**Background**

Fire brigades that protect road tunnels, cable galleries and warehouses need to fill smoke-logged spaces with high-expansion foam without sending people in. They want a remote-controlled tracked robot that drags its own hose to the fire and makes the foam there. They will keep it for years and use it rarely, so it must work after long storage.

**Goals**

- Make 200 m³ of foam a minute, thrown forward, from 4 L/s of premixed solution at 10 bar.
- Drive at 5 km/h or more, and run for 2 hours on its own 48 V supply.
- Climb a 40% slope without a hose, hold there with the power off, and mount a 150 mm kerb.
- Tow up to four filled hoses. Their drag is 4,700 N at the hose inlet.
- Let the operator see ahead in smoke, and let anyone beside the robot stop it at once.

**Constraints**

- The hose inlet is a Storz 65 coupling at the rear.
- A rear towing point must take 10,580 N for recovery.
- To fit goods lifts and cross-passage doors, the robot may be at most 1.6 m long, 0.95 m wide and 1.4 m high, without its hose. It may weigh at most 600 kg.
- It must wade through 250 mm of dirty water, and its electrics must meet IP67.
- Forty are needed a year. This is a premium product: dependability comes before price, but brigades do compare offers.
- The maker is a steel fabrication and machining shop. It can't pay for moulds or casting patterns at this volume, and a small crew assembles each robot.

The designer's answer:

**What the water can do**

I start with the air, because it sets the largest pieces. 200 m³/min is 3.3 m³/s. A fan for that needs more than a kilowatt at the shaft. An electric fan giving the 1.6 kW worked out in the check below would use over 3.2 kWh in two hours, most of any battery that fits. The hose already brings power: 7 of the 10 bar at 4 L/s is 2.8 kW. So the solution drives a turbine first, and the remaining 3 bar sprays it on the net.

The 12.5 mm jet leaves at 4 L/s / 122.7 mm² = 32.6 m/s. It strikes cupped vanes 60 mm from the shaft's axis. At 1,840 rpm the vanes move there at 11.6 m/s, so the torque is 4 kg/s x (32.6 - 11.6) m/s x 0.060 m = 5.0 N m, or 0.97 kW. The fan sits on the same shaft, with no gears to seize in storage. I estimate 170 m³/min, still to be tested, because the rotor runs flooded and its drag is uncertain.

A flat net 728 mm square would pass that air at 5.3 m/s, which I expect to tear bubbles. Three pleats give 6 x 283 x 726 mm = 1.23 m², and bring it to about 2.3 m/s. The net is 1.2 mm stainless 304 with 6 mm holes on a 12 mm pitch, punched four at a stroke.

**Where the generator goes**

From net to fan guard the generator is about 830 mm long. Behind 1,150 mm of track it would make a robot of nearly 2 m, against a limit of 1.6 m. It therefore stands on the deck, 455 mm up, on 25 mm rails. The spray chamber is 780 mm square, so the top is at 1,260 mm. It has no pan or tilt; the operator aims by steering. That saves a rotary joint at 10 bar, but costs fine aim.

The feed pipe, 48.3 x 3.2 mm in 304, enters at the rear and rises through the deck into the turbine. Its inlet droops 25 degrees so that the hose doesn't kink. The coupling then pulls about 74 mm below the pipe's axis: 4,700 N x 74 mm / 4,800 mm³ = 72 MPa of bending in the pipe, against a yield of about 205 MPa. A 15 mm saddle plate takes the drag into the hull through four M8 bolts, so the turbine feels little of it.

**Turning the tracks**

On a 40% slope, 540 kg needs 1.97 kN, plus about 0.49 kN of rolling drag. A twelve-tooth sprocket on a 72 mm pitch has a working radius of 137.5 mm, so each side needs 170 N m. A 3 kW, 3,000 rpm motor through 25:1 gives 215 N m rated and 640 N m peak. At 120 rpm the track runs at 0.864 m x 120 = 104 m/min, or 6.2 km/h. Turning on the spot with a friction of 0.7 takes about 150 N m a side, rolling drag included.

With brake and encoder the motor is 258 mm long. Two of them across the hull need 516 mm, and there are 422 mm inside. They lie lengthwise instead, on right-angle reducers with hollow shafts. The 16 N m spring brakes hold 400 N m at each sprocket; the slope asks for 135.

Track pull must not bend the reducer. The 42CrMo4 sprocket shaft runs in two 6009 bearings, 73 mm apart, in a bolted housing. The peak pull of 4.65 kN acts 122 mm from the hull side and puts 4.65 x 122 / 73 = 7.8 kN on the outer bearing, about half its static rating. Two lip seals, an O-ring under the flange and bonded seals under the screws keep water out. The sprocket is wear plate on a keyed hub, so it can be changed alone.

**Springs outside a sealed hull**

Torsion bars would need moving seals under water. I hang every arm on a stub bolted to the outside, with a telescopic spring strut beside it. A front rocker carries idler and first wheel, two scissor arms share one strut, and a rear arm carries the fourth wheel. The raised idler keeps the track's underside at 180 mm there, so a 150 mm kerb meets the sloping run. Sprung carrier rollers take up slack above.

A main spring gives 88 N/mm x 9 mm = 0.79 kN at rest. Through the levers that is 0.57 kN at the front wheel and 0.40 kN at each scissor wheel. The rear strut has a helper spring inside and gives 1.11 kN at its wheel. Both sides together carry 4.95 kN, which matches the weight without the tracks. A threaded collar trims the level. The price is a rear wheel with nearly half the load, and only 12 mm of inward strut stroke: over large steps the whole robot pitches.

The hull sides are 12 mm S235, thick enough to tap directly for the 24 stub and bracket screws on each side. Thinner plate would need a welded boss at each. A 3 mm doubler closes the holes that lie under water. The belly is one folded sheet of 8 mm S355. The lowest panel opening starts at 258 mm, and the hatches lie above 350 mm.

**Made forty times a year**

Plates are laser-cut, folded and welded. Front and rear arms are cut from 25 mm S355 and reamed; the scissor arms have thicker hubs and are milled from heavier plate; wheels, axles and hubs are turned. The turbine body is milled from 60 mm aluminium plate, because a casting pattern wouldn't pay. That asks for plain bores and pockets reached in few set-ups. Tracks, motors, reducers, bearings, shaft seals, battery and all electronics but the controller board are bought.

**Power and cables**

The 48 V, 92 Ah pack holds 4.4 kWh and sits on the hull floor. It feeds both drivers through a fuse, an isolator and a contactor. A converter supplies 24 V. Four stop buttons lie in series with the contactor's coil and the brakes, so pressing any of them cuts the drives and closes the brakes without any processor. A single one on the rear would be out of reach from the front, so front, rear, left and right each have their own. Those on the left and right sit in folded 3 mm boxes behind the spray chamber, next to the fan's shroud and 700 mm up: out of the spray, and 9 mm within the tracks' width. Cables leave by glands in the hatches. None runs along the suspension.

**Putting it together**

After its rear fittings, the welded hull takes the gear motors, lowered in from above, then the output housings from outside. Battery, electronics tray and hatches follow, then the feed pipe and the red body. Arms and struts go on next. The endless track goes on sideways with the sprocket in it, while the outer wheel discs are off. The generator is lowered onto the pipe's spigot, whose O-ring enters over a 20 degree lead-in. The side stop buttons then go into their boxes, and their contacts, on leads from the red body, are screwed on from behind. The net is last. Fuses and control board are reached through a deck lid and a port. The feed pipe crosses the port about 8 mm above its lid, so the lid slides forward and hands must work beside the pipe and partly under the fan's shroud; battery and motors need the side stop buttons' contacts unscrewed and the generator and red body lifted, and the motors also need the feed pipe, tray and output housings out, which I accept for rare work.

**Check against the brief**

- Foam, 200 m³/min: missed. The estimate is 170, to be tested together with bubble size. 200 takes 0.97 x (200 / 170)³ = 1.6 kW at the shaft: a narrower jet and deeper cups must be worked out for it, and leave the nozzles less pressure.
- Speed: met, 6.2 km/h against 5.
- Two hours: the battery's energy is enough on level ground. The pack allows 2.2 kW on average, and full speed takes about 1.2 kW. Of that, 0.49 kN x 1.73 m/s = 0.85 kW drives the tracks; most of the rest heats the sealed hull, and how warm that gets must still be worked out. Steady hose hauling will shorten the run.
- 40% slope: met, 170 of 215 N m, and the brakes hold it. By the spring loads the centre of mass is about 240 mm ahead of the rear wheels, so it would have to lie 240 / 0.4 = 600 mm up to tip the robot back; hull, drives, battery and tracks are all below the 455 mm deck.
- 150 mm kerb: the geometry allows it; to be tested.
- Four hoses: missed. The pipe takes 4,700 N, but with rolling drag each side needs about 360 N m against 215 rated, which the motors give only for short spells. It also needs a friction of 4.7 / 5.3 = 0.89; on a wet floor at 0.6 the tracks slip at 3.2 kN. Gripping there would take 4.7 / 0.6 = 7.8 kN, or 800 kg, against the 600 allowed. Would the buyer accept two hoses? They need (2.35 + 0.49) kN x 0.1375 m / 2 = 195 N m a side, which leaves under a tenth of the rated 215, so the rolling drag is still to be measured.
- Towing point: the eye bolt is rated at 1,200 kg, or 11.8 kN, against 10.58 kN. The hull's rear wall is to be proof-loaded.
- Storz 65 inlet: met.
- Sight and stop: a thermal camera sits between two headlights, and sight in smoke is to be tested. One with infrared lamps would be cheaper, but its lamps light up the smoke. The stop is met at the rear and on each side. Foam can cover the front button, so that one stays open and must move to a place clear of the foam.
- Size: met, about 1,410 x 840 x 1,260 mm against 1,600 x 950 x 1,400 mm.
- Mass: met, 540 kg against 600.
- Wading and IP67: every opening is sealed or above the water; to be tested.
- Long storage: to be tested, but first the turbine needs a drain. About 24 mm of solution stays around its rotor, below the jet.
- No moulds or patterns: met, as no piece made here is moulded or cast. Whether a small crew can build forty a year isn't shown; its hours and lifts are to be planned.
- Price: not costed.

**Not ready for release**

The model that follows doesn't have the narrower jet and deeper cups yet. The turbine's missing power and drain and the front stop button's place hold up its release; the hoses wait for the buyer's answer.

design.py (build123d, millimetres) builds the pieces and their assembly, and ends with product, the parts list, where each made piece names the folder of its shop programs. Its other words: bodies: what moves as one, the first standing still; joins: how the copies of a body hold; joints: a tree, each at 0 in the pose drawn; stops: copies that meet at the end of a range; loops: pins that close a linkage; couples: gears, screws, belts and cables; rolls: how it runs on the floor; springs: their two ends; cables: drawn only; order: each copy with the way it comes from, and how far; show: about six seconds of the product at work; along: threaded on before the wire is fixed; yearly: how many are made in a year; spec: the ratings, loads, sizes and flows of such a product; drives: what moves each axis. Part 1 of 4:

FILE: design.py
"""Tracked high-expansion foam firefighting robot. The front is toward -x, the left side toward -y."""
import math
from collections import defaultdict
from functools import cache

from build123d import *


# ---------------------------------------------------------------- threads and screws
PITCH = {3: 0.5, 4: 0.7, 5: 0.8, 6: 1, 8: 1.25, 10: 1.5, 12: 1.75, 20: 2.5}
CORE = {3: 2.5, 4: 3.3, 5: 4.2, 6: 5, 8: 6.8, 10: 8.5, 12: 10.2, 20: 17.5}
CLEAR = {3: 3.4, 4: 4.5, 5: 5.5, 6: 6.6, 8: 9, 10: 11, 12: 13.5, 20: 22}
SOCKET_HEAD = {3: (5.5, 3, 2.5), 4: (7, 4, 3), 5: (8.5, 5, 4), 6: (10, 6, 5), 8: (13, 8, 6), 10: (16, 10, 8)}  # across, high, key
BUTTON_HEAD = {4: (7.6, 2.2, 2.5), 5: (9.5, 2.75, 3), 6: (10.5, 3.3, 4)}
HEX_HEAD = {8: (13, 5.3), 12: (18, 7.5)}
NUT = {5: (8, 4.7, 6.2), 6: (10, 5.2, 7), 8: (13, 6.8, 9.2), 12: (18, 10.8, 14.4)}  # across flats, hexagon, whole height
FINE = 1.5  # pitch of glands, nozzles and spring collars
WASHER = {10: (10.5, 20, 2), 12: (13, 24, 2.5)}
BEARING_GRIP = 0.02  # by which a seat is smaller than its bearing

# ---------------------------------------------------------------- running gear: places are (x, z)
TRACK_Y, TRACK_W, CARCASS, TREAD, LINKS = 345, 150, 11, 14, 36
CORD_AT = 7  # from the track's inner face to its steel cords, along which it has its pitch of 72
WHEEL_D, IDLER_D, DISC_W, DISC_AT = 110, 152, 28, 53.5
RIM_T, DISH_D, DISH_DEEP, DISH_R = 6, 62, 7, 4
WHEEL_Z = CARCASS + TREAD + WHEEL_D / 2
IDLER, FIRST_WHEEL, LAST_WHEEL = (-440, 281), (-338, WHEEL_Z), (287, WHEEL_Z)
FRONT_PIVOT, MID_PIVOT, REAR_PIVOT = (-257, 168), (-7, 141), (200, 146)
SCISSOR_REACH, SCISSOR_RISE = 122, 61
CARRIER_X, CARRIER_Z = (-140, 195), 335
SPROCKET, TEETH, ROOT_R, TIP_R, SPROCKET_T = (450, 190), 12, 131, 140, 15
ARM_T, EYE_R, BOSS_R, FORK_R, AXLE_D = 25, 29, 20, 9, 20
CAP_D, CAP_T, COVER_T, CAP_PCD, SPIGOT_L = 57, 5, 6, 46, 6
BEARING_D, BEARING_OD, BEARING_W = 15, 35, 15.9  # 3202-2RS in every disc
AXLE_SHOULDER, AXLE_END, CLIP_AT, CLIP_GROOVE = 45.5, 64.5, 61.5, 14.3
HUB_END, HUB_FLOOR, HUB_SEAT, BUSH_OD, BUSH_L, JOURNAL_D = 31, 20.8, 44, 28, 20, 25
LAP = HUB_FLOOR - BUSH_L  # half the gap between the two scissor hubs
STUB_D, STUB_FLANGE, STUB_FLANGE_T, STUB_SCREWS, STUB_PILOT, JOURNAL_END = 34, 66, 10, (44, 26), 24, 21
ROCKER_RECESS_DEEP = 3
ROCKER_RECESS = [(-133, 62, 6), (-112, 18, 30), (-94, -46, 7), (-68, -46, 7), (-56, -23, 20), (-33, -18, 7), (-33, 18, 7), (-73, 22, 20)]
STRUT_L, STRUT_IN, STRUT_OUT, STRUT_SEAT, STRUT_PIN = 90, 12, 8, 16, 8  # between eyes; stroke in and out; eye to spring; pin
SPRING_OD, SPRING_WIRE, SPRING_COILS, SPRING_FREE = 45, 6.5, 3.5, 67
HELPER_OD, HELPER_WIRE, HELPER_COILS, HELPER_FREE = 31, 4, 5.5, 68  # inside the rear springs, which carry half the weight
TONGUE_T, FORK_GAP, FORK_SAW, FORK_SAW_AT = 11.6, 12, 63, 19
BARREL_D, BARREL_THREAD, ROD_D, STOP_PIN, STOP_PIN_AT = 20, 22, 12, 4, 34
ROCKER_EYE, REAR_EYE = (-315, 226), (283, 126)
GUIDE_TOP, GUIDE_T, GUIDE_HALF, ROD_SPAN, ROD_L, YOKE_DROP = 227, 12, 38, 54, 90, 35
CARRIER_DOWN, CARRIER_OD, CARRIER_WIRE, CARRIER_COILS, CARRIER_FREE, CARRIER_SEAT, SEAT_DEEP = 18, 22, 2.8, 7, 58, 25, 2
CARRIER_UP = GUIDE_TOP - GUIDE_T - (CARRIER_Z - YOKE_DROP - ROD_L)
CARRIER_FITTED = CARRIER_Z - YOKE_DROP - CARRIER_SEAT - GUIDE_TOP + SEAT_DEEP
BAR_W, BAR_H, FOOT_W, FOOT_H, FOOT_T, FOOT_SCREWS, FOOT_SHIFT, HANGER_RISE = 30, 40, 86, 66, 10, (60, 38), 9, 46
HANGER_EYE = (REAR_EYE[0], REAR_EYE[1] + STRUT_L)
FEET = [*[(x, GUIDE_TOP - BAR_H / 2 + FOOT_SHIFT) for x in CARRIER_X], (HANGER_EYE[0], HANGER_EYE[1] + HANGER_RISE - BAR_H / 2 - FOOT_SHIFT)]

# ---------------------------------------------------------------- hull and body
HULL_Y, SIDE_T, BELLY_T, BELLY_R = 223, 12, 8, 10
HULL_FRONT, HULL_REAR, HULL_TOP, CLEARANCE = -434, 614, 342, 115
HULL_LINE = [(HULL_FRONT, HULL_TOP), (HULL_FRONT, 290), (-285, CLEARANCE), (560, CLEARANCE), (HULL_REAR, 170), (HULL_REAR, HULL_TOP)]
INNER_Y, HULL_MID, HULL_L = HULL_Y - SIDE_T, (HULL_FRONT + HULL_REAR) / 2, HULL_REAR - HULL_FRONT
RIM_H, RIM_W, GASKET_T, HATCH_T, HATCH_EDGE = 10, 30, 2, 6, 20
HATCH_X = (HULL_MID - HULL_L / 4, HULL_MID + HULL_L / 4)
GLAND_D, GLANDS, BREATHER_AT = 16, [(150, -150), (150, -110), (150, -70)], (150, -30)
PORT_AT, PORT, PORT_EDGE, PORT_LID_T = (462, 85), (164, 190), 15, 4  # over the fuses and the board
DECK_LID_AT, DECK_LID, DECK_LEDGE, DECK_FRAME_T = (PORT_AT[0], 78), (234, 264), 15, 6
DOUBLER_T, BOSS_D, BOSS_L, BOSS_TAP = 3, 50, 42, 26  # welded behind the holes that lie under water
SHIM = (6, 12, 0.5)  # chosen to fill the play between the welded body and the welded hull
BODY_T, BODY_R, BODY_Y, BODY_REAR, SKIRT_Z, NOSE_Z, DECK_Z = 3, 3, HULL_Y + SHIM[2], 626, 320, 485, 455
BODY_FRONT = HULL_FRONT - BODY_T
BODY_LINE = [(BODY_REAR, SKIRT_Z), (BODY_REAR, DECK_Z), (-100, DECK_Z), (-260, NOSE_Z), (BODY_FRONT, NOSE_Z), (BODY_FRONT, SKIRT_Z)]
SKIRT_SCREW_Z, SIDE_SCREW_X, FRONT_SCREW_Y = 330, (-370, -155, 63, 147, 365, 580), (-180, -90, 0, 90, 180)
LAMP_Y, LAMP_Z, BEZEL_D, BEZEL_T, BEZEL_PCD, LAMP_D, LAMP_FLANGE, LENS_D = 129, 403, 114, 10, 98, 74, 83, 70
CAMERA_Z, CAMERA_SCREWS, CAMERA_D = 421, 39, 30
AERIAL, AERIAL_L, AERIAL_THREAD = (583, -190), 400, 12
POD_X, POD_TOP, POD_D, POD_L, POD_OUT, POD_CABLE_Z, GROMMET_D = 548, 443, 38, 64, 30, 400, 12
STOP_AT, ISOLATOR_AT, CHARGE_AT, TOW_AT = (-110, 405), (-60, 282), (165, 282), (0, 205)  # (y, z) on the rear
PANEL_D, PANEL_SCREWS = 46, 50  # isolator and charge socket
FRONT_STOP_AT, SIDE_CABLE_AT = (-48, CAMERA_Z), (345, 420)  # (y, z) on the front; (x, z) on both sides of the body

# ---------------------------------------------------------------- drive: lengths run outward from the hull's side
HOUSING_D, HOUSING_FLANGE, HOUSING_PCD, HOUSING_L, HOUSING_FLANGE_T = 95, 146, 114, 101, 12
MAIN_D, MAIN_OD, MAIN_W, MAIN_AT = 45, 75, 16, (-7.8, 65)  # two 6009-2RS
STAND_BACK = 0.6  # of the housing's spigot and bearing shoulder, so that housing and reducer clamp the thinnest side plate
SEAL_OD, SEAL_W, SEAL_AT = 62, 8, 84.5
SHAFT_D, HOLLOW, KEY, KEY_AT, KEY_DEEP = 40, (-142, -13), (12, 8, 50), (-47, 139), 5  # HOLLOW: the ends of the reducer's hollow shaft
SPROCKET_AT = TRACK_Y - HULL_Y - SPROCKET_T / 2
CONE_START, CONE_FLOOR, CONE_END, CONE_PILOT, CONE_PCD = 109.5, 169, 183, 64, 88
CONE_CAP, CONE_CAP_T, CONE_CAP_PCD, END_WASHER_T = 84, 4, 69, 5
FRAME, REDUCER_L, REDUCER_NECK, MOTOR_IN, MOTOR_L, BRAKE_L, MOTOR_PCD, MOTOR_SHAFT, RATIO = 130, 150, 107, 67, 193, 45, 145, 22, 25

# ---------------------------------------------------------------- electrics: places are (x, y)
BATTERY_X, BATTERY, BATTERY_SCREWS, BED = -110, (280, 360, 200), (300, 300), (320, 30, 15)
TRAY_X, TRAY, LEDGE_Z, LEDGE, TRAY_SCREWS, TRAY_SLOT = 342, (424, 380, 5), 266, (424, 40, 6), (390, 362), (235, 170, 60)
TRAY_Z = LEDGE_Z + LEDGE[2] + TRAY[2]
UNITS = {  # places, case (x, y, high), screws apart (x, y)
    "Motor driver": ([(240, -105), (240, 105)], (170, 130, 50), (182, 100)),
    "Fuse holder": ([(420, 15)], (70, 30, 36), (84, 0)),
    "Control fuse": ([(525, 15)], (24, 20, 22), (36, 0)),
    "Contactor": ([(450, -75)], (56, 56, 56), (0, 70)),
    "Converter": ([(390, 115)], (56, 90, 32), (0, 104)),
    "Video transmitter": ([(430, -150)], (70, 46, 24), (84, 0)),
}
UNIT_FOOT = 4
BOARD_AT, BOARD, BOARD_SCREWS, STANDOFF_L = (490, 103), (100, 130, 1.6), (90, 120), 10
PLUG_ROWS = {-41: ("left brake", "right brake", "drivers", "supply", "left lamp", "right lamp"), 41: ("contactor", "stop", "video", "receiver")}
PLUGS = {name: (x, 17 * k - 44) for x, row in PLUG_ROWS.items() for k, name in enumerate(row)}  # on the board

# ---------------------------------------------------------------- foam generator
# 4 L/s at 10 bar: the jet takes 7 bar and turns the fan at about 1840 rpm, for about 170 m3 of air a minute; the five nozzles take the rest.
AXIS_Z, CHAMBER, CHAMBER_L, CHAMBER_T, CHAMBER_R, MOUTH, MOUTH_T = 870, 780, 325, 3, 3, 720, 8
RAIL_H, CROSS_W, CROSS_X, DECK_SCREW_Y, SIDE_RAIL_SCREWS, RAIL_TAP, DECK_BAR = 25, 40, (60, 215), 170, 255, 15, (40, 440, 10)
SETTING_HOLE = 14  # round the M10 screws, so that the generator can be set to the feed pipe
NET, NET_L, NET_T, NET_R, NET_LIP, VALLEY_X, PLEATS = 728, 342, 1.2, 1.2, 10, -87, 3
NET_SCREW_R, NET_SCREWS = 377, (-352, 0, 352)
MESH_D, MESH_PITCH, MESH_EDGE, CLUSTER = 6, 12, 8, (2, 2)
SHROUD_D, SHROUD_END, FLANGE_D, FLANGE_T, GUARD_PCD, GUARD_TURN = 570, 480, 626, 6, 600, 11
GUARD_T, GUARD_SLOT, GUARD_PITCH, GUARD_RINGS, GUARD_SPOKES, GUARD_SPOKE_W = 3, 8, 11, 20, 12, 12
HANGER_T, HANGER_ARM, HANGER_REACH = 8, 40, 330
STOP_BOX = (70, 56, 48)  # long, high, deep: behind the chamber on each side
SIDE_STOP_AT = (CHAMBER_L + STOP_BOX[0] / 2, 372, 700)
TURBINE_BACK = CHAMBER_L - CHAMBER_T - HANGER_T
TURBINE_D, TURBINE_L, TURBINE_BORE, TURBINE_DEEP, TURBINE_PCD = 184, 60, 144, 40, 164
JET_Y, JET_D, JET_MOUTH, JET_AT, INLET_DROP, INLET_D, INLET_DEEP, LOCK_AT = 60, 12.5, 20, 37, 135, 36, 37, 10
INLET_RELIEF_D, INLET_RELIEF_L = 38, 16  # keeps the inlet wider than the O-ring until the ring has passed the lock screw's hole
LEAD_ANGLE, LEAD_L, LEAD_R = 20, 2, 1  # lead-ins for the O-rings (ISO 3601-2), with rounded edges
NECK_D, NECK_L, NECK_HEAD, FAN_SHAFT, FAN_SEAT, PTFE_OD, PTFE_L, PTFE_FLANGE = 46, 106, 54, 20, 16, 30, 25, 3
ROTOR_D, ROTOR_L, ROTOR_WEB, ROTOR_HUB, VANES, VANE_T, VANE = 138, 25, 5, 34, 12, 4, [(46, 0), (56, -4), (66, 0)]  # the vanes are cupped toward the jet
BALANCE_D, BALANCE_PCD, BALANCE_HOLES = 10, 60, 6  # even out the water's pressure on both sides of the rotor's web
FAN_KEY, FAN_KEY_DEEP, END_PLAY = (5, 5, 16), 3, 0.2
FAN_HUB_D, FAN_HUB_L, BLADES, BLADE_T, BLADE_R, BLADE_ROOT, BLADE_TIP, BLADE_ANGLE = 110, 40, 4, 4, 6, 42, 270, 25
HEAD_T, HEAD_D, HEAD_RISE, HEAD_FLOOR, NOZZLE_TILT, NOZZLE_R, NOZZLE_THREAD, NOZZLE_BORE = 14, 110, 30, 20, 30, 38, 24, 9
SWIRL_D, SWIRL_T, SWIRL_AT, SWIRL_HOLE, SWIRL_R, SWIRL_TILT, SWIRL_EYE = 18, 7, 2, 4.5, 5, 35, 3  # spreads each jet to a full cone
PIPE_D, PIPE_WALL, PIPE_R, PIPE_Z, PIPE_KNEE, PIPE_DROOP, PIPE_LEG, SPIGOT_COLLAR, SPIGOT_PLAY = 48.3, 3.2, 75, 398, 674, 25, 60, 14, 2
PIPE_X, PIPE_TOP = TURBINE_BACK - TURBINE_L / 2, AXIS_Z - INLET_DROP - SPIGOT_COLLAR
PLATE_T, PLATE_W, PLATE_SCREWS, PLATE_SCREW_Z = 15, 108, (76, 40), 282
HOSE_THREAD, HOSE_PITCH, ADAPTOR_D, ADAPTOR_SEAT, ADAPTOR_L, GAUGE_AT = 75.2, 2.309, 80, 45, 70, 30  # G2 1/2 for a Storz 65 coupling
GAUGE_THREAD, GAUGE_PITCH = 13.16, 1.337  # G1/4

LOW = (Align.CENTER, Align.CENTER, Align.MIN)
HIGH = (Align.CENTER, Align.CENTER, Align.MAX)


# ---------------------------------------------------------------- sketches and holes
def polar(r, degrees):
    return r * math.cos(math.radians(degrees)), r * math.sin(math.radians(degrees))


def ring(pcd, count, start=0, about=(0, 0)):
    return [(about[0] + x, about[1] + y) for x, y in (polar(pcd / 2, start + k * 360 / count) for k in range(count))]


def grid(dx, dy, about=(0, 0)):
    return [(about[0] + x, about[1] + y) for x in sorted({-dx / 2, dx / 2}) for y in sorted({-dy / 2, dy / 2})]


def seen_from(origin, point):
    return point[0] - origin[0], point[1] - origin[1]


def neighbours(items):
    return zip([items[-1], *items[:-1]], items, [*items[1:], items[0]])


def chamfered(profile):
    """(radius, z) corners of a turned profile that is given as (diameter, z[, chamfer])."""
    corners = []
    for before, (d, z, *size), after in neighbours(profile):
        for other in (before, after) if size else ():
            way = Vector((other[0] - d) / 2, other[1] - z).normalized() * size[0]
            corners.append((d / 2 + way.X, z + way.Y))
        if not size:
            corners.append((d / 2, z))
    return corners


def turned(profile):
    return Face(Wire.make_polygon([(r, 0, z) for r, z in chamfered(profile)]))


def sleeve(bore, outside, length, edge=0.3):
    return [(bore, 0, edge), (outside, 0, edge), (outside, length, edge), (bore, length, edge)]


def closed(runs):
    """A face from arcs (three points) and corners (one point), joined by straight lines."""
    edges = []
    for _, run, after in neighbours(runs):
        if len(run) == 3:
            edges.append(Edge.make_three_point_arc(*run))
        if (after[0] - run[-1]).length > 1e-6:
            edges.append(Edge.make_line(run[-1], after[0]))
    face = Face(Wire(edges))
    return face if face.normal_at().Z > 0 else -face


def rounded(corners):
    """A polygon of (x, y[, corner radius])."""
    runs = []
    for before, (x, y, *r), after in neighbours(corners):
        at = Vector(x, y)
        a, b = (Vector(*before[:2]) - at).normalized(), (Vector(*after[:2]) - at).normalized()
        half = math.radians(a.get_angle(b)) / 2
        runs.append([at + a * (r[0] / math.tan(half)), at + (a + b).normalized() * (r[0] / math.sin(half) - r[0]), at + b * (r[0] / math.tan(half))] if r else [at])
    return closed(runs)


def wraps(circles):
    """For a band led anticlockwise round circles (x, y, r; r < 0 is a hollow): the angles at which it meets and leaves each."""
    def normal(a, b):
        return math.degrees(math.atan2(b[1] - a[1], b[0] - a[0]) - math.acos((a[2] - b[2]) / math.dist(a[:2], b[:2])))
    angles = [(normal(a, b), normal(b, c), b[2]) for a, b, c in neighbours(circles)]
    return [(meet, meet + ((leave - meet) % 360 if r > 0 else -((meet - leave) % 360))) for meet, leave, r in angles]


def band(circles):
    return closed([[Vector(x, y) + Vector(*polar(r, a)) for a in (meet, (meet + leave) / 2, leave)] for (x, y, r), (meet, leave) in zip(circles, wraps(circles))])


def folded(line, t, r):
    """The section of a bent sheet: one face follows the line, and the metal lies to its left."""
    points = [Vector(*p) for p in line]
    lefts = [Vector(0, 0, 1).cross(b - a).normalized() for a, b in zip(points, points[1:])]
    near, far = [], []
    for at, a, b in zip(points, [lefts[0], *lefts], [*lefts, lefts[-1]]):
        other, turn = at + (a + b) * (t / (1 + a.dot(b))), a.cross(b).Z
        radii = [(), ()] if abs(turn) < 1e-9 else [(r + t,), (r,)] if turn > 0 else [(r,), (r + t,)]
        near.append((at.X, at.Y, *radii[0]))
        far.append((other.X, other.Y, *radii[1]))
    return rounded(near + far[::-1])


def holes(points, d, plane=Plane.XY, depth=None):
    """Holes along the plane's normal: through, or so deep below the plane."""
    with Locations(*[plane.location * Pos(*p) for p in points]):
        Cylinder(d / 2, depth or 2 * CHAMBER, align=HIGH if depth else Align.CENTER, mode=Mode.SUBTRACT)


def drilled_depth(m, depth):
    return depth + 3 * PITCH[m]


def tapped(points, m, depth, plane):
    holes(points, m, plane, depth)
    holes(points, CORE[m], plane, drilled_depth(m, depth))


def reamed(point, d, low, high, edge=0.5):
    """A bore along z with a lead-in at each end."""
    profile = [(0, low), (d + 2 * edge, low), (d, low + edge), (d, high - edge), (d + 2 * edge, high), (0, high)]
    revolve(Pos(*point) * turned(profile), Axis((*point, 0), (0, 0, 1)), mode=Mode.SUBTRACT)


def groove(d, z, width):
    revolve(turned([(d, z), (d + 40, z), (d + 40, z + width), (d, z + width)]), mode=Mode.SUBTRACT)


def keyway(width, to):
    with Locations((to / 2, 0)):
        Box(to, width, CHAMBER, mode=Mode.SUBTRACT)


def key_seat(key, floor, z):
    with BuildSketch(Plane.YZ.offset(floor)) as seat:
        with Locations((0, z)):
            SlotOverall(key[2], key[0], rotation=90)
    extrude(seat.sketch, key[1], mode=Mode.SUBTRACT)


def fork_centre(eye, degrees):
    return eye[0] + polar(FORK_SAW_AT, degrees)[0], eye[1] + polar(FORK_SAW_AT, degrees)[1]


def fork(eye, degrees):
    """The slot and pin hole for a strut that leaves the eye in that direction."""
    with Locations(fork_centre(eye, degrees)):
        Cylinder(FORK_SAW / 2, FORK_GAP, mode=Mode.SUBTRACT)
    holes([eye], STRUT_PIN + 0.05)


def hexagon(flats):
    return Face(Wire.make_polygon(ring(flats / math.cos(math.radians(30)), 6)))


def facing(origin, way, x=None):
    return Plane(origin, x_dir=x or ((0, 1, 0) if abs(way[0]) > 0.5 else (1, 0, 0)), z_dir=way)


# ---------------------------------------------------------------- hull
PIVOTS = [FRONT_PIVOT, MID_PIVOT, REAR_PIVOT]
STUB_HOLES = [p for at in PIVOTS for p in grid(*STUB_SCREWS, at)]
FOOT_HOLES = [p for at in FEET for p in grid(*FOOT_SCREWS, at)]
SKIRT_HOLES = [(x, SKIRT_SCREW_Z) for x in SIDE_SCREW_X]
FRONT_HOLES = [(y, SKIRT_SCREW_Z) for y in FRONT_SCREW_Y]
PLATE_HOLES = grid(*PLATE_SCREWS, (JET_Y, PLATE_SCREW_Z))
PANEL_HOLES = [p for at in (ISOLATOR_AT, CHARGE_AT) for p in grid(PANEL_SCREWS, PANEL_SCREWS, at)]
HATCH_HALF = (HULL_L / 4 - HATCH_EDGE, HULL_Y - HATCH_EDGE)
HATCH_HOLES = [(k * HATCH_HALF[0] / 2, s * HATCH_HALF[1]) for k in range(-2, 3) for s in (-1, 1)] + grid(2 * HATCH_HALF[0], 2 * HATCH_HALF[1] / 3)
RIM_HOLES = [(x + p[0], p[1]) for x in HATCH_X for p in HATCH_HOLES]
PORT_LID = tuple(size + 2 * PORT_EDGE for size in PORT)
PORT_HOLES = [(k * (PORT[0] + PORT_EDGE) / 2, s * (PORT[1] + PORT_EDGE) / 2) for k in (-1, 0, 1) for s in (-1, 1)] + grid(PORT[0] + PORT_EDGE, 116)
PORT_PLACE = seen_from((HATCH_X[1], 0), PORT_AT)
DOUBLER = [(-270, CLEARANCE + BELLY_T), (326, CLEARANCE + BELLY_T), (326, 263, 8), (-190, 263, 20), (-300, 200, 20), (-300, 160, 20)]
TOW_BOSS = [(0, -BOSS_L), (BOSS_D, -BOSS_L, 2), (BOSS_D, 0, 0.5), (0, 0)]
HATCH, OPENING = (HULL_L / 2 - 4, 2 * HULL_Y - 4), (HULL_L / 2 - 2 * RIM_W, 2 * (HULL_Y - RIM_W))
LEDGE_HOLES = grid(TRAY_SCREWS[0], 0, (0, TRAY_SCREWS[1] / 2 - INNER_Y + LEDGE[1] / 2))
UNIT_HOLES = [p for places, _, screws in UNITS.values() for at in places for p in grid(*screws, at)]


@cache
def make_hull_side():
    with BuildPart() as side:
        extrude(rounded([HULL_LINE[0], *[(*p, BELLY_R + BELLY_T) for p in HULL_LINE[1:-1]], HULL_LINE[-1]]), SIDE_T)
        holes([SPROCKET], HOUSING_D)
        holes(PIVOTS, STUB_PILOT)
        holes(ring(HOUSING_PCD, 6, 0, SPROCKET), CLEAR[10])
        holes(STUB_HOLES, 8)
        holes(FOOT_HOLES, 10)
        holes(SKIRT_HOLES, 6)
    return side.part


@cache
def make_hull_belly():
    front, rear = Plane.YZ.offset(HULL_FRONT + BELLY_T), Plane.YZ.offset(HULL_REAR)
    with BuildPart() as belly:
        extrude(Plane.XZ * folded(HULL_LINE, BELLY_T, BELLY_R), INNER_Y, both=True)
        holes(FRONT_HOLES, 6, front, BELLY_T)
        holes(PLATE_HOLES, 8, rear, BELLY_T)
        holes([ISOLATOR_AT, CHARGE_AT], PANEL_D + 1, rear, BELLY_T)
        holes(PANEL_HOLES, 5, rear, BELLY_T)
        holes([TOW_AT], CLEAR[20], rear, BELLY_T)
    return belly.part


@cache
def make_side_doubler():
    with BuildPart() as doubler:
        extrude(rounded(DOUBLER), DOUBLER_T)
    return doubler.part


@cache
def make_tow_boss():
    with BuildPart() as boss:
        revolve(turned(TOW_BOSS))
        tapped([(0, 0)], 20, BOSS_TAP, Plane.XY)
    return boss.part


@cache
def make_hull_rim():
    with BuildPart() as rim:
        with BuildSketch():
            with Locations((HULL_MID, 0)):
                Rectangle(HULL_L, 2 * HULL_Y)
            with Locations(*[(x, 0) for x in HATCH_X]):
                RectangleRounded(*OPENING, 8, mode=Mode.SUBTRACT)
        extrude(amount=RIM_H)
        holes(RIM_HOLES, 6)
    return rim.part


@cache
def make_battery_bed():
    with BuildPart() as bed:
        Box(*BED, align=LOW)
        holes(grid(BATTERY_SCREWS[0], 0), 8)
    return bed.part


@cache
def make_tray_ledge():
    with BuildPart() as ledge:
        Box(*LEDGE, align=LOW)
        holes(LEDGE_HOLES, 6)
    return ledge.part


def plate_with(size, t, screws, d, window=None):
    """A rectangular lid, gasket or frame."""
    with BuildPart() as plate:
        with BuildSketch():
            RectangleRounded(*size, 8)
            if window:
                RectangleRounded(*window, 8, mode=Mode.SUBTRACT)
        extrude(amount=t)
        holes(screws, d)
    return plate.part


@cache
def make_front_hatch():
    blank = plate_with(HATCH, HATCH_T, HATCH_HOLES, CLEAR[6])
    with BuildPart() as hatch:
        add(blank)
        holes([*GLANDS, BREATHER_AT], GLAND_D)
    return hatch.part


@cache
def make_rear_hatch():
    blank = plate_with(HATCH, HATCH_T, HATCH_HOLES, CLEAR[6])
    with BuildPart() as hatch:
        add(blank)
        holes(GLANDS, GLAND_D)
        with BuildSketch():
            with Locations(PORT_PLACE):
                RectangleRounded(*PORT, 8)
        extrude(amount=HATCH_T, mode=Mode.SUBTRACT)
        holes(PORT_HOLES, 5, Plane((*PORT_PLACE, 0)))
    return hatch.part


@cache
def make_port_lid():
    return plate_with(PORT_LID, PORT_LID_T, PORT_HOLES, CLEAR[5])


@cache
def make_port_gasket():
    return plate_with(PORT_LID, GASKET_T, PORT_HOLES, CLEAR[5], PORT)


@cache
def make_hatch_gasket():
    return plate_with(HATCH, GASKET_T, HATCH_HOLES, CLEAR[6], OPENING)


@cache
def make_panel_gasket():
    with BuildPart() as gasket:
        with BuildSketch():
            RectangleRounded(PANEL_SCREWS + 12, PANEL_SCREWS + 12, 6)
        extrude(amount=GASKET_T)
        holes([(0, 0)], PANEL_D + 1)
        holes(grid(PANEL_SCREWS, PANEL_SCREWS), CLEAR[5])
    return gasket.part


@cache
def make_tray():  # also the drivers' heat spreader
    with BuildPart() as tray:
        with BuildSketch():
            with Locations((TRAY_X, 0)):
                RectangleRounded(TRAY[0], TRAY[1], 8)
            with Locations((TRAY_SLOT[0], 0)):
                RectangleRounded(TRAY_SLOT[1], TRAY_SLOT[2], 15, mode=Mode.SUBTRACT)
        extrude(amount=TRAY[2])
        holes(grid(*TRAY_SCREWS, (TRAY_X, 0)), CLEAR[6])
        holes(UNIT_HOLES, 5)
        holes(grid(*BOARD_SCREWS, BOARD_AT), 3)
    return tray.part


@cache
def make_controller_board():
    with BuildPart() as board:
        Box(*BOARD, align=LOW)
        holes(grid(*BOARD_SCREWS), 3.2)
    return board.part


# ---------------------------------------------------------------- red body
LAMPS = [(-LAMP_Y, LAMP_Z), (LAMP_Y, LAMP_Z)]
BEZEL_HOLES = [p for at in LAMPS for p in ring(BEZEL_PCD, 4, 45, at)]
DECK_HOLES = [(x, s * DECK_SCREW_Y) for x in CROSS_X for s in (-1, 1)]
PIPE_HOLE = 64
DECK_LID_HOLES = [(s * (DECK_LID[0] / 2 - 9), k * (DECK_LID[1] / 2 - 9)) for s in (-1, 1) for k in (-1, 0, 1)]
POD_LINE = [(0, -POD_L - 4), (0, BODY_T), (POD_OUT + POD_D / 2, BODY_T)][::-1]
BEZEL = [(LAMP_FLANGE + 1, 0), (BEZEL_D, 0, 0.5), (BEZEL_D, BEZEL_T, 2), (LENS_D, BEZEL_T, 3), (LENS_D, 4), (LAMP_FLANGE + 1, 4)]


@cache
def make_body_shell():
    front, rear, deck = Plane.YZ.offset(HULL_FRONT), Plane.YZ.offset(BODY_REAR), Plane.XY.offset(DECK_Z)
    with BuildPart() as shell:
        extrude(Plane.XZ * folded(BODY_LINE, BODY_T, BODY_R), BODY_Y, both=True)
        holes(LAMPS, LAMP_D + 1, front, BODY_T)
        holes(BEZEL_HOLES, CLEAR[5], front, BODY_T)
        holes([(0, CAMERA_Z)], CAMERA_D + 1, front, BODY_T)
        holes([FRONT_STOP_AT], 22.3, front, BODY_T)
        holes(grid(CAMERA_SCREWS, CAMERA_SCREWS, (0, CAMERA_Z)), CLEAR[4], front, BODY_T)
        holes(FRONT_HOLES, CLEAR[6], front, BODY_T)
        holes([AERIAL], AERIAL_THREAD + 0.5, deck, BODY_T)
        holes(DECK_HOLES, CLEAR[10] + 1, deck, BODY_T)
        holes([(PIPE_X, JET_Y)], PIPE_HOLE, deck, BODY_T)
        holes([STOP_AT], 22.3, rear, BODY_T)
        with BuildSketch(rear):  # notch for the feed pipe and its plate
            with Locations((JET_Y, SKIRT_Z)):
                RectangleRounded(PLATE_W + 4, 2 * (PIPE_Z - SKIRT_Z) + PIPE_HOLE, PIPE_HOLE / 2)
        extrude(amount=-BODY_T, mode=Mode.SUBTRACT)
        with BuildSketch(deck):
            with Locations(DECK_LID_AT):
                RectangleRounded(*DECK_LID, 8)
        extrude(amount=-BODY_T, mode=Mode.SUBTRACT)
    return shell.part


@cache
def make_deck_frame():
    return plate_with([size + 20 for size in DECK_LID], DECK_FRAME_T, DECK_LID_HOLES, 5, [size - 2 * DECK_LEDGE for size in DECK_LID])


@cache
def make_deck_lid():  # lies flush in the deck
    return plate_with([size - 2 for size in DECK_LID], BODY_T, DECK_LID_HOLES, CLEAR[5])


def body_side(cable_holes):
    with BuildPart() as side:
        radii = [BODY_R + BODY_T, BODY_R, BODY_R + BODY_T, BODY_R + BODY_T]
        extrude(rounded([BODY_LINE[0], *[(*p, r) for p, r in zip(BODY_LINE[1:-1], radii)], BODY_LINE[-1]]), BODY_T)
        holes(SKIRT_HOLES, CLEAR[6])
        for at in cable_holes:
            holes([at], GROMMET_D)
    return side.part


@cache
def make_left_body_side():
    return body_side([(POD_X, POD_CABLE_Z), SIDE_CABLE_AT])


@cache
def make_right_body_side():
    return body_side([SIDE_CABLE_AT])


@cache
def make_deck_bar():
    with BuildPart() as bar:
        Box(*DECK_BAR, align=LOW)
        holes(grid(0, 2 * DECK_SCREW_Y), 10)
    return bar.part


@cache
def make_pod_bracket():
    with BuildPart() as bracket:
        extrude(Plane.XZ * folded(POD_LINE, BODY_T, BODY_R), POD_D / 2 + 2, both=True)
        holes([(POD_OUT, 0)], CLEAR[6])
        holes([(0, POD_CABLE_Z - POD_TOP)], GROMMET_D, Plane.YZ)
    return bracket.part


@cache
def make_lamp_bezel():
    with BuildPart() as bezel:
        revolve(turned(BEZEL))
        holes(ring(BEZEL_PCD, 4, 45), CLEAR[5])
    return bezel.part


# ---------------------------------------------------------------- track drive
SEAT_START, SEAT_END = STAND_BACK - SIDE_T, MAIN_AT[1] + MAIN_W + STAND_BACK
HOUSING = [(MAIN_OD - BEARING_GRIP, SEAT_START, 1), (HOUSING_D - 0.2, SEAT_START, 1), (HOUSING_D - 0.2, 0), (HOUSING_FLANGE, 0, 1), (HOUSING_FLANGE, HOUSING_FLANGE_T, 1),
           (HOUSING_D, HOUSING_FLANGE_T), (HOUSING_D, HOUSING_L, 2), (SEAL_OD, HOUSING_L, 0.5), (SEAL_OD, SEAL_AT), (MAIN_D + 5, SEAL_AT),
           (MAIN_D + 5, SEAL_AT - 2), (MAIN_OD - 9, SEAL_AT - 2), (MAIN_OD - 9, SEAT_END), (MAIN_OD - BEARING_GRIP, SEAT_END)]
HOUSING_GROOVE = (130, 138, 2.3)  # inside, outside and depth: a 3 mm O-ring goes round the screws
SHAFT_START, SHAFT_END, SHAFT_TAP = HOLLOW[0] + 0.5, CONE_FLOOR - 0.5, 24
HUB_FIT, MAIN_SEAT = SHAFT_D - 0.04, MAIN_D + 0.01
DRIVE_SHAFT = [(0, SHAFT_START), (HUB_FIT, SHAFT_START, 1), (HUB_FIT, HOLLOW[1]), (MAIN_SEAT, HOLLOW[1], 1), (MAIN_SEAT, MAIN_AT[0] + MAIN_W),
               (MAIN_D + 8, MAIN_AT[0] + MAIN_W, 0.5), (MAIN_D + 8, MAIN_AT[1], 0.5), (MAIN_SEAT, MAIN_AT[1]), (MAIN_SEAT, CONE_START, 1),
               (HUB_FIT, CONE_START), (HUB_FIT, SHAFT_END, 1), (0, SHAFT_END)]
CONE_FACE = SPROCKET_AT + SPROCKET_T
CONE = [(SHAFT_D, CONE_START, 0.6), (CONE_PILOT - 0.05, CONE_START, 1), (CONE_PILOT - 0.05, CONE_FACE), (118, CONE_FACE, 0.5), (118, CONE_FACE + 10),
        (CONE_CAP, CONE_END), (54, CONE_END, 0.5), (54, CONE_FLOOR), (SHAFT_D, CONE_FLOOR, 0.5)]
CONE_TAP, CAP_TAP, KEYWAY_TO = 18, 10, SHAFT_D / 2 + KEY[1] - KEY_DEEP + 0.3
SPROCKET_CAP = [(0, 0), (CONE_CAP, 0), (CONE_CAP, CONE_CAP_T, 1), (0, CONE_CAP_T)]


@cache
def make_drive_housing():
    with BuildPart() as housing:
        revolve(turned(HOUSING))
        revolve(turned([(d, z) for d, z, _ in sleeve(*HOUSING_GROOVE)]), mode=Mode.SUBTRACT)
        holes(ring(HOUSING_PCD, 6), CLEAR[10])
    return housing.part


@cache
def make_drive_shaft():
    with BuildPart() as shaft:
        revolve(turned(DRIVE_SHAFT))
        for z in KEY_AT:
            key_seat(KEY, SHAFT_D / 2 - KEY_DEEP, z)
        for end in (facing((0, 0, SHAFT_START), (0, 0, -1)), Plane.XY.offset(SHAFT_END)):
            tapped([(0, 0)], 12, SHAFT_TAP, end)
    return shaft.part


@cache
def make_sprocket():
    step = 360 / TEETH
    flanks = [(ROOT_R, -6.5), (TIP_R, -4.5), (TIP_R, 4.5), (ROOT_R, 6.5)]  # steep enough that the track doesn't climb them at peak torque
    runs = []
    for k in range(TEETH):
        points = [Vector(*polar(r, k * step + a)) for r, a in flanks]
        runs += [[points[1], Vector(*polar(TIP_R, k * step)), points[2]], [points[3], Vector(*polar(ROOT_R, (k + 0.5) * step)), Vector(*polar(ROOT_R, (k + 1) * step + flanks[0][1]))]]
    with BuildPart() as sprocket:
        extrude(closed(runs), SPROCKET_T)
        reamed((0, 0), CONE_PILOT, 0, SPROCKET_T, 0.6)
        holes(ring(CONE_PCD, 6, 30), CLEAR[10])
        holes(ring(186, 6), 40)
    return sprocket.part


@cache
def make_sprocket_hub():
    with BuildPart() as hub:
        revolve(turned(CONE))
        keyway(KEY[0], KEYWAY_TO)
        tapped(ring(CONE_PCD, 6, 30), 10, CONE_TAP, facing((0, 0, CONE_FACE), (0, 0, -1)))
        tapped(ring(CONE_CAP_PCD, 4), 4, CAP_TAP, Plane.XY.offset(CONE_END))
    return hub.part


@cache
def make_sprocket_cap():
    with BuildPart() as cap:
        revolve(turned(SPROCKET_CAP))
        holes(ring(CONE_CAP_PCD, 4), CLEAR[4])
    return cap.part


@cache
def make_end_washer():
    with BuildPart() as washer:
        Cylinder(26, END_WASHER_T, align=LOW)
        holes([(0, 0)], CLEAR[12])
    return washer.part


TRACK_LINE = [(*FIRST_WHEEL, WHEEL_D / 2), (*LAST_WHEEL, WHEEL_D / 2), (*SPROCKET, ROOT_R), *[(x, CARRIER_Z, WHEEL_D / 2) for x in CARRIER_X[::-1]], (*IDLER, IDLER_D / 2)]


def track_stations(shift=0.0):
    """A place on the track's inner face at each pitch of its cords, with y pointing out of the loop."""
    legs, angles = [], wraps(TRACK_LINE)
    for k, (_, (x, y, r), after) in enumerate(neighbours(TRACK_LINE)):
        meet, leave = angles[k]
        legs += [((r + CORD_AT) * math.radians(leave - meet), (x, y, r), meet, True), (math.sqrt(math.dist((x, y), after[:2]) ** 2 - (r - after[2]) ** 2), (x, y, r), leave, False)]
    length, places = sum(leg[0] for leg in legs), []
    for k in range(LINKS):
        run = (legs[0][0] + (k + shift) * length / LINKS) % length
        for size, (x, y, r), angle, curved in legs:
            if run <= size:
                places.append(Pos(x, y) * Rot(0, 0, angle - 90 + curved * math.degrees(run / (r + CORD_AT))) * Pos(0 if curved else -run, r))
                break
            run -= size
    return places


def tooth_phase():
    """The angle at which a sprocket tooth stands in a hole of the track."""
    hole = max(track_stations(0.5), key=lambda at: at.position.X).position
    return math.degrees(math.atan2(hole.Y - SPROCKET[1], hole.X - SPROCKET[0]))


@cache
def make_track():
    def lugs(base, top, low, high, start, width):
        lug = rounded([(-base / 2, low), (base / 2, low), (top / 2, high), (-top / 2, high)])
        extrude([Pos(0, 0, z) * at * lug for z in {start, -start - width} for at in track_stations()], width, dir=(0, 0, 1))

    with BuildPart() as track:
        outer = band([(x, y, r + CARCASS) for x, y, r in TRACK_LINE])
        extrude(Face(outer.outer_wire(), [band(TRACK_LINE).outer_wire()]), TRACK_W / 2, both=True)
        top = CARCASS + TREAD
        lugs(46, 15, 4, top, 46, TRACK_W / 2 - 46)  # shoulder blocks
        lugs(34, 16, 4, top, 13, 24)  # inner blocks
        lugs(26, 18, 5, top - 6, -50, 100)  # ridge over the steel core
        lugs(32, 12, 2, -20, 12, 24.5)  # guide horns
        with Locations(*[at * Pos(0, CARCASS / 2) for at in track_stations(0.5)]):
            Box(36, 3 * CARCASS, SPROCKET_T + 5, mode=Mode.SUBTRACT)
    return track.part


# ---------------------------------------------------------------- wheels and arms
STUB_L = TRACK_Y - HULL_Y
STUB_TAP = 16
STUB = [(0, -10), (STUB_PILOT - 0.03, -10, 1), (STUB_PILOT - 0.03, 0), (STUB_FLANGE, 0, 0.5), (STUB_FLANGE, STUB_FLANGE_T, 1), (STUB_D, STUB_FLANGE_T),
        (STUB_D, STUB_L - JOURNAL_END, 0.5), (JOURNAL_D - 0.04, STUB_L - JOURNAL_END), (JOURNAL_D - 0.04, STUB_L + JOURNAL_END, 1), (0, STUB_L + JOURNAL_END)]
PIVOT_HUB = [(BEARING_OD, -HUB_END, 0.5), (HUB_SEAT - 0.5, -HUB_END, 1), (HUB_SEAT - 0.5, -ARM_T / 2 - 1), (HUB_SEAT + 0.06, -ARM_T / 2), (HUB_SEAT + 0.06, ARM_T / 2),
             (CAP_D, ARM_T / 2, 0.5), (CAP_D, HUB_END, 0.5), (BEARING_OD, HUB_END, 0.5), (BEARING_OD, HUB_FLOOR), (BUSH_OD, HUB_FLOOR, 0.5),
             (BUSH_OD, -HUB_FLOOR, 0.5), (BEARING_OD, -HUB_FLOOR)]
AXLE_SEAT = BEARING_D - 0.01
AXLE = [(0, -AXLE_END), (AXLE_SEAT, -AXLE_END, 0.6), (AXLE_SEAT, -AXLE_SHOULDER), (AXLE_D - 0.4, -AXLE_SHOULDER), (AXLE_D - 0.4, -ARM_T / 2 - 1),
        (AXLE_D + 0.05, -ARM_T / 2), (AXLE_D + 0.05, ARM_T / 2), (AXLE_D + 6, ARM_T / 2), (AXLE_D + 6, ARM_T / 2 + 3, 0.5), (AXLE_D - 0.4, ARM_T / 2 + 3),
        (AXLE_D - 0.4, AXLE_SHOULDER), (AXLE_SEAT, AXLE_SHOULDER), (AXLE_SEAT, AXLE_END, 0.6), (0, AXLE_END)]
AXLE_GROOVES = [(CLIP_GROOVE, CLIP_AT, 1.1), (CLIP_GROOVE, -CLIP_AT - 1.1, 1.1)]
SPIGOT = [(BEARING_OD - 6, 0), (BEARING_OD - 6, -SPIGOT_L), (BEARING_OD - 0.1, -SPIGOT_L, 0.5), (BEARING_OD - 0.1, 0), (CAP_D, 0)]
HUB_CAP = [(0, 0), *SPIGOT, (CAP_D, CAP_T, 1), (0, CAP_T)]
HUB_COVER = [(AXLE_D + 0.5, 0), *SPIGOT, (CAP_D, COVER_T, 1), (AXLE_D + 0.5, COVER_T, 0.5)]
CAP_HOLES = ring(CAP_PCD, 4)
ROCKER_AXLES = [seen_from(FRONT_PIVOT, FIRST_WHEEL), seen_from(FRONT_PIVOT, IDLER)]
ROCKER_FORK = seen_from(FRONT_PIVOT, ROCKER_EYE)
ROCKER = [(*ROCKER_AXLES[0], BOSS_R + 2), (-32, -56, -24), (0, 0, EYE_R), (-41, 37, -8), (*ROCKER_FORK, FORK_R), (-88, 94, -28), (*ROCKER_AXLES[1], BOSS_R + 2), (-229, -62, -125)]
SCISSOR_AXLE, SCISSOR_FORK = (-SCISSOR_REACH, WHEEL_Z - MID_PIVOT[1]), (-STRUT_L / 2, SCISSOR_RISE)
SCISSOR = [(*SCISSOR_AXLE, BOSS_R), (-34, -40, 6), (-17, -35, -9), (0, 0, EYE_R), (-27, 29, -9), (*SCISSOR_FORK, FORK_R), (-90, -10, -25)]
REAR_AXLE, REAR_FORK = seen_from(REAR_PIVOT, LAST_WHEEL), seen_from(REAR_PIVOT, REAR_EYE)
REAR_ARM = [(0, 0, EYE_R), (*REAR_AXLE, BOSS_R), (*REAR_FORK, FORK_R), (58, 1, -12)]
YOKE = [(-33, 4 - YOKE_DROP, 4), (33, 4 - YOKE_DROP, 4), (33, -26, 4), (28, -14, -8), (0, 0, BOSS_R), (-28, -14, -8), (-33, -26, 4)]
YOKE_TAP = 13


def disc_profile(d):
    return [(BEARING_OD - BEARING_GRIP, -DISC_W / 2, 0.6), (d, -DISC_W / 2, 1.5), (d, DISC_W / 2, 1.5), (BEARING_OD - BEARING_GRIP, DISC_W / 2, 0.6)]


def wheel_disc(d):
    with BuildPart() as disc:
        revolve(turned(disc_profile(d)))
        for s in (-1, 1):
            floor, out = s * (DISC_W / 2 - DISH_DEEP), s * DISC_W
            revolve(Plane.XZ * rounded([(DISH_D / 2, out), (DISH_D / 2, floor, DISH_R), (d / 2 - RIM_T, floor, DISH_R), (d / 2 - RIM_T, out)]), mode=Mode.SUBTRACT)
        holes(CAP_HOLES, CLEAR[4])
    return disc.part


@cache
def make_road_wheel():
    return wheel_disc(WHEEL_D)


@cache
def make_idler_wheel():
    return wheel_disc(IDLER_D)


@cache
def make_hub_cap():
    with BuildPart() as cap:
        revolve(turned(HUB_CAP))
        holes(CAP_HOLES, CLEAR[4])
    return cap.part


@cache
def make_hub_cover():
    with BuildPart() as cover:
        revolve(turned(HUB_COVER))
        holes(CAP_HOLES, 4)
    return cover.part


@cache
def make_wheel_axle():
    with BuildPart() as axle:
        revolve(turned(AXLE))
        for clip in AXLE_GROOVES:
            groove(*clip)
    return axle.part


@cache
def make_pivot_stub():
    with BuildPart() as stub:
        revolve(turned(STUB))
        holes(grid(*STUB_SCREWS), CLEAR[8])
        tapped([(0, 0)], 8, STUB_TAP, Plane.XY.offset(STUB_L + JOURNAL_END))
    return stub.part


@cache
def make_pivot_hub():
    with BuildPart() as hub:
        revolve(turned(PIVOT_HUB))
        tapped(CAP_HOLES, 4, CAP_TAP, Plane.XY.offset(HUB_END))
    return hub.part

@cache
def make_pivot_washer():
    with BuildPart() as washer:
        Cylinder(STUB_D / 2 - 0.5, 3, align=LOW)
        holes([(0, 0)], CLEAR[8])
    return washer.part


@cache
def make_front_rocker():
    with BuildPart() as rocker:
        extrude(band(ROCKER), ARM_T / 2, both=True)
        for z in (-ARM_T / 2, ARM_T / 2):
            extrude(Pos(0, 0, z) * rounded(ROCKER_RECESS), ROCKER_RECESS_DEEP, both=True, mode=Mode.SUBTRACT)
        reamed((0, 0), HUB_SEAT, -ARM_T / 2, ARM_T / 2)
        for at in ROCKER_AXLES:
            reamed(at, AXLE_D, -ARM_T / 2, ARM_T / 2)
        fork(ROCKER_FORK, 0)
    return rocker.part


@cache
def make_scissor_arm():
    with BuildPart() as arm:
        extrude(band(SCISSOR), ARM_T / 2, both=True)
        Cylinder(EYE_R, HUB_END, align=LOW)
        holes([(0, 0)], 2 * EYE_R + 2, Plane.XY.offset(LAP), ARM_T)  # the other arm's hub turns here
        holes([(0, 0)], BEARING_OD, Plane.XY.offset(HUB_END), HUB_END - HUB_FLOOR)
        holes([(0, 0)], BUSH_OD)
        tapped(CAP_HOLES, 4, CAP_TAP, Plane.XY.offset(HUB_END))
        reamed(SCISSOR_AXLE, AXLE_D, -ARM_T / 2, ARM_T / 2)
        fork(SCISSOR_FORK, 0)
    return arm.part


@cache
def make_rear_arm():
    with BuildPart() as arm:
        extrude(band(REAR_ARM), ARM_T / 2, both=True)
        reamed((0, 0), HUB_SEAT, -ARM_T / 2, ARM_T / 2)
        reamed(REAR_AXLE, AXLE_D, -ARM_T / 2, ARM_T / 2)
        fork(REAR_FORK, 90)
    return arm.part


@cache
def make_roller_yoke():
    base = facing((0, -YOKE_DROP, 0), (0, -1, 0))
    with BuildPart() as yoke:
        extrude(band(YOKE), ARM_T / 2, both=True)
        reamed((0, 0), AXLE_D, -ARM_T / 2, ARM_T / 2)
        holes(grid(ROD_SPAN, 0), 6, base, YOKE_DROP)
        tapped([(0, 0)], 8, YOKE_TAP, base)
    return yoke.part


# ---------------------------------------------------------------- springs, struts and brackets
SEAT_BACK, SEAT_PILOT = STRUT_SEAT - 4, STRUT_SEAT + 3
BARREL_END, SPRING_ID = STRUT_L - STRUT_IN - SEAT_PILOT, SPRING_OD - 2 * SPRING_WIRE
TONGUE = [(0, -FORK_R), (2 * FORK_R, -FORK_R, 3), (2 * FORK_R, SEAT_BACK)]
BARREL = [*TONGUE, (BARREL_THREAD, SEAT_BACK, 1), (BARREL_THREAD, SEAT_PILOT + 1, 1), (BARREL_D, SEAT_PILOT + 1), (BARREL_D, BARREL_END, 0.5), (0, BARREL_END)]
BARREL_FLOOR, ROD_END = STRUT_SEAT - 2, STRUT_L - STOP_PIN_AT + 5
BARREL_SLOT = (STRUT_IN + STRUT_OUT + STOP_PIN + 0.2, STOP_PIN + 0.2, STOP_PIN_AT + (STRUT_OUT - STRUT_IN) / 2 - 0.1)  # long, wide, middle
SEAT = [(SPRING_OD, SEAT_BACK, 0.5), (SPRING_OD, STRUT_SEAT), (SPRING_ID - 1, STRUT_SEAT), (SPRING_ID - 1, SEAT_PILOT, 0.5)]
STRUT_ROD = [*TONGUE, *SEAT, (ROD_D - 0.06, SEAT_PILOT), (ROD_D - 0.06, ROD_END, 0.6), (0, ROD_END)]
COLLAR = [(BARREL_THREAD, SEAT_BACK), *SEAT, (BARREL_THREAD, SEAT_PILOT)]
COLLAR_HOLES = ring(SPRING_OD - SPRING_WIRE, 2)
GUIDE_STUD, GUIDE_PIN = 11, CARRIER_SEAT + CARRIER_FITTED - CARRIER_DOWN
SPRING_GUIDE = [(0, -GUIDE_PIN), (14, -GUIDE_PIN, 1), (14, -CARRIER_SEAT), (CARRIER_OD + 2, -CARRIER_SEAT, 0.5), (CARRIER_OD + 2, 0, 0.5), (8, 0), (8, GUIDE_STUD, 0.8), (0, GUIDE_STUD)]
GUIDE_GROOVE = (6.4, 0, 2.5)
TEE = [(-GUIDE_HALF, -GUIDE_T), (-BAR_W / 2, -GUIDE_T, 2), (-BAR_W / 2, -BAR_H), (BAR_W / 2, -BAR_H), (BAR_W / 2, -GUIDE_T, 2), (GUIDE_HALF, -GUIDE_T, 2), (GUIDE_HALF, 0, 2)]
GUIDE_FORK = (ROCKER_EYE[0] + STRUT_L - CARRIER_X[0], ROCKER_EYE[1] - GUIDE_TOP)
GUIDE_BLOCK = [(*TEE[0], 2), *TEE[1:], (-GUIDE_HALF, 0, 2)]
FRONT_GUIDE_BLOCK = [*TEE, (-GUIDE_HALF, 0), (-GUIDE_HALF - 4, 10, 3), (GUIDE_FORK[0] - FORK_R, GUIDE_FORK[1] + FORK_R, 8), (GUIDE_FORK[0] - FORK_R, GUIDE_FORK[1] - FORK_R, 8), (-GUIDE_HALF - 2, -20, 3)]
HANGER = [(-FORK_R, -FORK_R, 8), (FORK_R, -FORK_R, 8), (FORK_R + 3, 2), (BAR_W / 2, HANGER_RISE - BAR_H + 6), (BAR_W / 2, HANGER_RISE), (-BAR_W / 2, HANGER_RISE), (-BAR_W / 2, HANGER_RISE - BAR_H + 6), (-FORK_R - 3, 2)]
BAR_L, GUIDE_BORE = STUB_L - FOOT_T - ARM_T / 2, 10


def tongue_flats():
    with Locations(*[(0, s * (TONGUE_T / 2 + 5), SEAT_BACK) for s in (-1, 1)]):
        Box(SPRING_OD, 10, STRUT_L, align=HIGH, mode=Mode.SUBTRACT)
    holes([(0, 0)], STRUT_PIN + 0.05, Plane.XZ)


@cache
def make_strut_barrel():
    with BuildPart() as barrel:
        revolve(turned(BARREL))
        holes([(0, 0)], ROD_D, Plane.XY.offset(BARREL_END), BARREL_END - BARREL_FLOOR)
        tongue_flats()
        with BuildSketch(Plane.XZ):  # the rod's pin runs here and ends the stroke
            with Locations((0, BARREL_SLOT[2])):
                SlotOverall(*BARREL_SLOT[:2], rotation=90)
        extrude(amount=BARREL_D, both=True, mode=Mode.SUBTRACT)
    return barrel.part


@cache
def make_strut_rod():
    with BuildPart() as rod:
        revolve(turned(STRUT_ROD))
        tongue_flats()
        holes([(0, STRUT_L - STOP_PIN_AT)], STOP_PIN, Plane.XZ)
    return rod.part


@cache
def make_spring_collar():
    with BuildPart() as collar:
        revolve(turned(COLLAR))
        holes(COLLAR_HOLES, 3)  # for a pin spanner
    return collar.part


def coil(outside, wire, length):
    with BuildPart() as spring:
        Cylinder(outside / 2, length, align=LOW)
        holes([(0, 0)], outside - 2 * wire)
    return spring.part


@cache
def make_strut_spring():
    return coil(SPRING_OD, SPRING_WIRE, STRUT_L - 2 * STRUT_SEAT)


@cache
def make_helper_spring():
    return coil(HELPER_OD, HELPER_WIRE, STRUT_L - 2 * SEAT_PILOT)


@cache
def make_carrier_spring():
    return coil(CARRIER_OD, CARRIER_WIRE, CARRIER_FITTED)


@cache
def make_spring_guide():
    with BuildPart() as guide:
        revolve(turned(SPRING_GUIDE))
        with BuildSketch(Plane.XZ):  # thread relief
            with Locations((GUIDE_GROOVE[0] / 2, 0)):
                Rectangle(2, GUIDE_GROOVE[2], align=Align.MIN)
        revolve(mode=Mode.SUBTRACT)
    return guide.part


@cache
def make_bracket_foot():
    with BuildPart() as foot:
        with BuildSketch():
            RectangleRounded(FOOT_W, FOOT_H, 8)
        extrude(amount=FOOT_T)
        holes(grid(*FOOT_SCREWS), CLEAR[10])
    return foot.part


@cache
def make_bracket_bar():
    with BuildPart() as bar:
        Box(BAR_W, BAR_H, BAR_L, align=LOW)
    return bar.part


def guide_block(outline, forks):
    top = facing((0, 0, 0), (0, 1, 0))
    with BuildPart() as block:
        extrude(rounded(outline), ARM_T / 2, both=True)
        holes(grid(ROD_SPAN, 0), GUIDE_BORE, top, GUIDE_T + 1)
        holes([(0, 0)], CARRIER_OD + 0.6, top, SEAT_DEEP)
        for eye in forks:
            fork(eye, 180)
    return block.part


@cache
def make_guide_block():
    return guide_block(GUIDE_BLOCK, [])


@cache
def make_front_guide_block():
    return guide_block(FRONT_GUIDE_BLOCK, [GUIDE_FORK])


@cache
def make_strut_hanger():
    with BuildPart() as hanger:
        extrude(rounded(HANGER), ARM_T / 2, both=True)
        fork((0, 0), -90)
    return hanger.part


# ---------------------------------------------------------------- spray chamber, shroud and net: plates lie across the fan's axis
INSIDE = CHAMBER - 2 * CHAMBER_T
HOOD_LINE = [(CHAMBER / 2, -CHAMBER / 2), (CHAMBER / 2, CHAMBER / 2), (-CHAMBER / 2, CHAMBER / 2), (-CHAMBER / 2, -CHAMBER / 2)]
NET_HOLES = [p for u in NET_SCREWS for s in (-1, 1) for p in ((u, s * NET_SCREW_R), (s * NET_SCREW_R, u))]
GUARD_HOLES = ring(GUARD_PCD, 6, -GUARD_TURN)
SHROUD_L, CROSS_L = SHROUD_END - CHAMBER_L, CHAMBER - 2 * RAIL_H
RAIL_HOLES = grid(SIDE_RAIL_SCREWS, CHAMBER - RAIL_H, (CHAMBER_L / 2, 0))
WALL_LINE = [(-NET_T, CHAMBER / 2), (-NET_T, NET / 2), (-NET_L, NET / 2), (-NET_L, NET / 2 - NET_LIP)]
NET_INSIDE, NET_BEND = NET - 2 * NET_T, NET_R + NET_T
LIP_L, TIER = NET - 2 * NET_LIP - 2, NET_INSIDE / PLEATS
PLEAT_LINE = [(VALLEY_X, TIER / 2), (-NET_L - 1, 0), (VALLEY_X, -TIER / 2)]
MESH_ROW = MESH_PITCH * math.sin(math.radians(60))


def mesh_counts(wide, deep):
    """Holes along and across a perforated field, in whole strokes of the cluster punch."""
    along, across = (wide - 2 * MESH_EDGE - MESH_PITCH / 2) / MESH_PITCH + 1, (deep - 2 * MESH_EDGE) / MESH_ROW + 1
    return int(along / CLUSTER[0]) * CLUSTER[0], int(across / CLUSTER[1]) * CLUSTER[1]


def mesh_start(wide, deep):
    along, across = mesh_counts(wide, deep)
    return -(along - 0.5) * MESH_PITCH / 2, -(across - 1) * MESH_ROW / 2


def perforated(blank, planes, field):
    """The sheet with a field of staggered holes on each plane: a window is cut, and filled with strips of two rows."""
    (along, across), (x, _) = mesh_counts(*field), mesh_start(*field)
    wide = (along + 0.5) * MESH_PITCH
    with BuildPart() as strip:
        with BuildSketch():
            Rectangle(wide, 2 * MESH_ROW)
            with Locations(*[(x + (i + j / 2) * MESH_PITCH, (j - 0.5) * MESH_ROW) for i in range(along) for j in range(2)]):
                Circle(MESH_D / 2, mode=Mode.SUBTRACT)
        extrude(amount=NET_T)
    skin = Shell(strip.faces().filter_by(GeomType.CYLINDER) + strip.faces().filter_by(Plane.XY))
    windows = [(plane * Box(wide, across * MESH_ROW, 3 * NET_T)).solid() for plane in planes]
    border = [face for face in (blank - windows).faces() if len(face.wires()) > 1 or not any(window.is_inside(face.center()) for window in windows)]
    rows = [plane * Pos(0, (k + 1 - across / 2) * MESH_ROW) * skin for plane in planes for k in range(0, across, 2)]
    return Solid(Shell(border + [face for row in rows for face in row.faces()]))
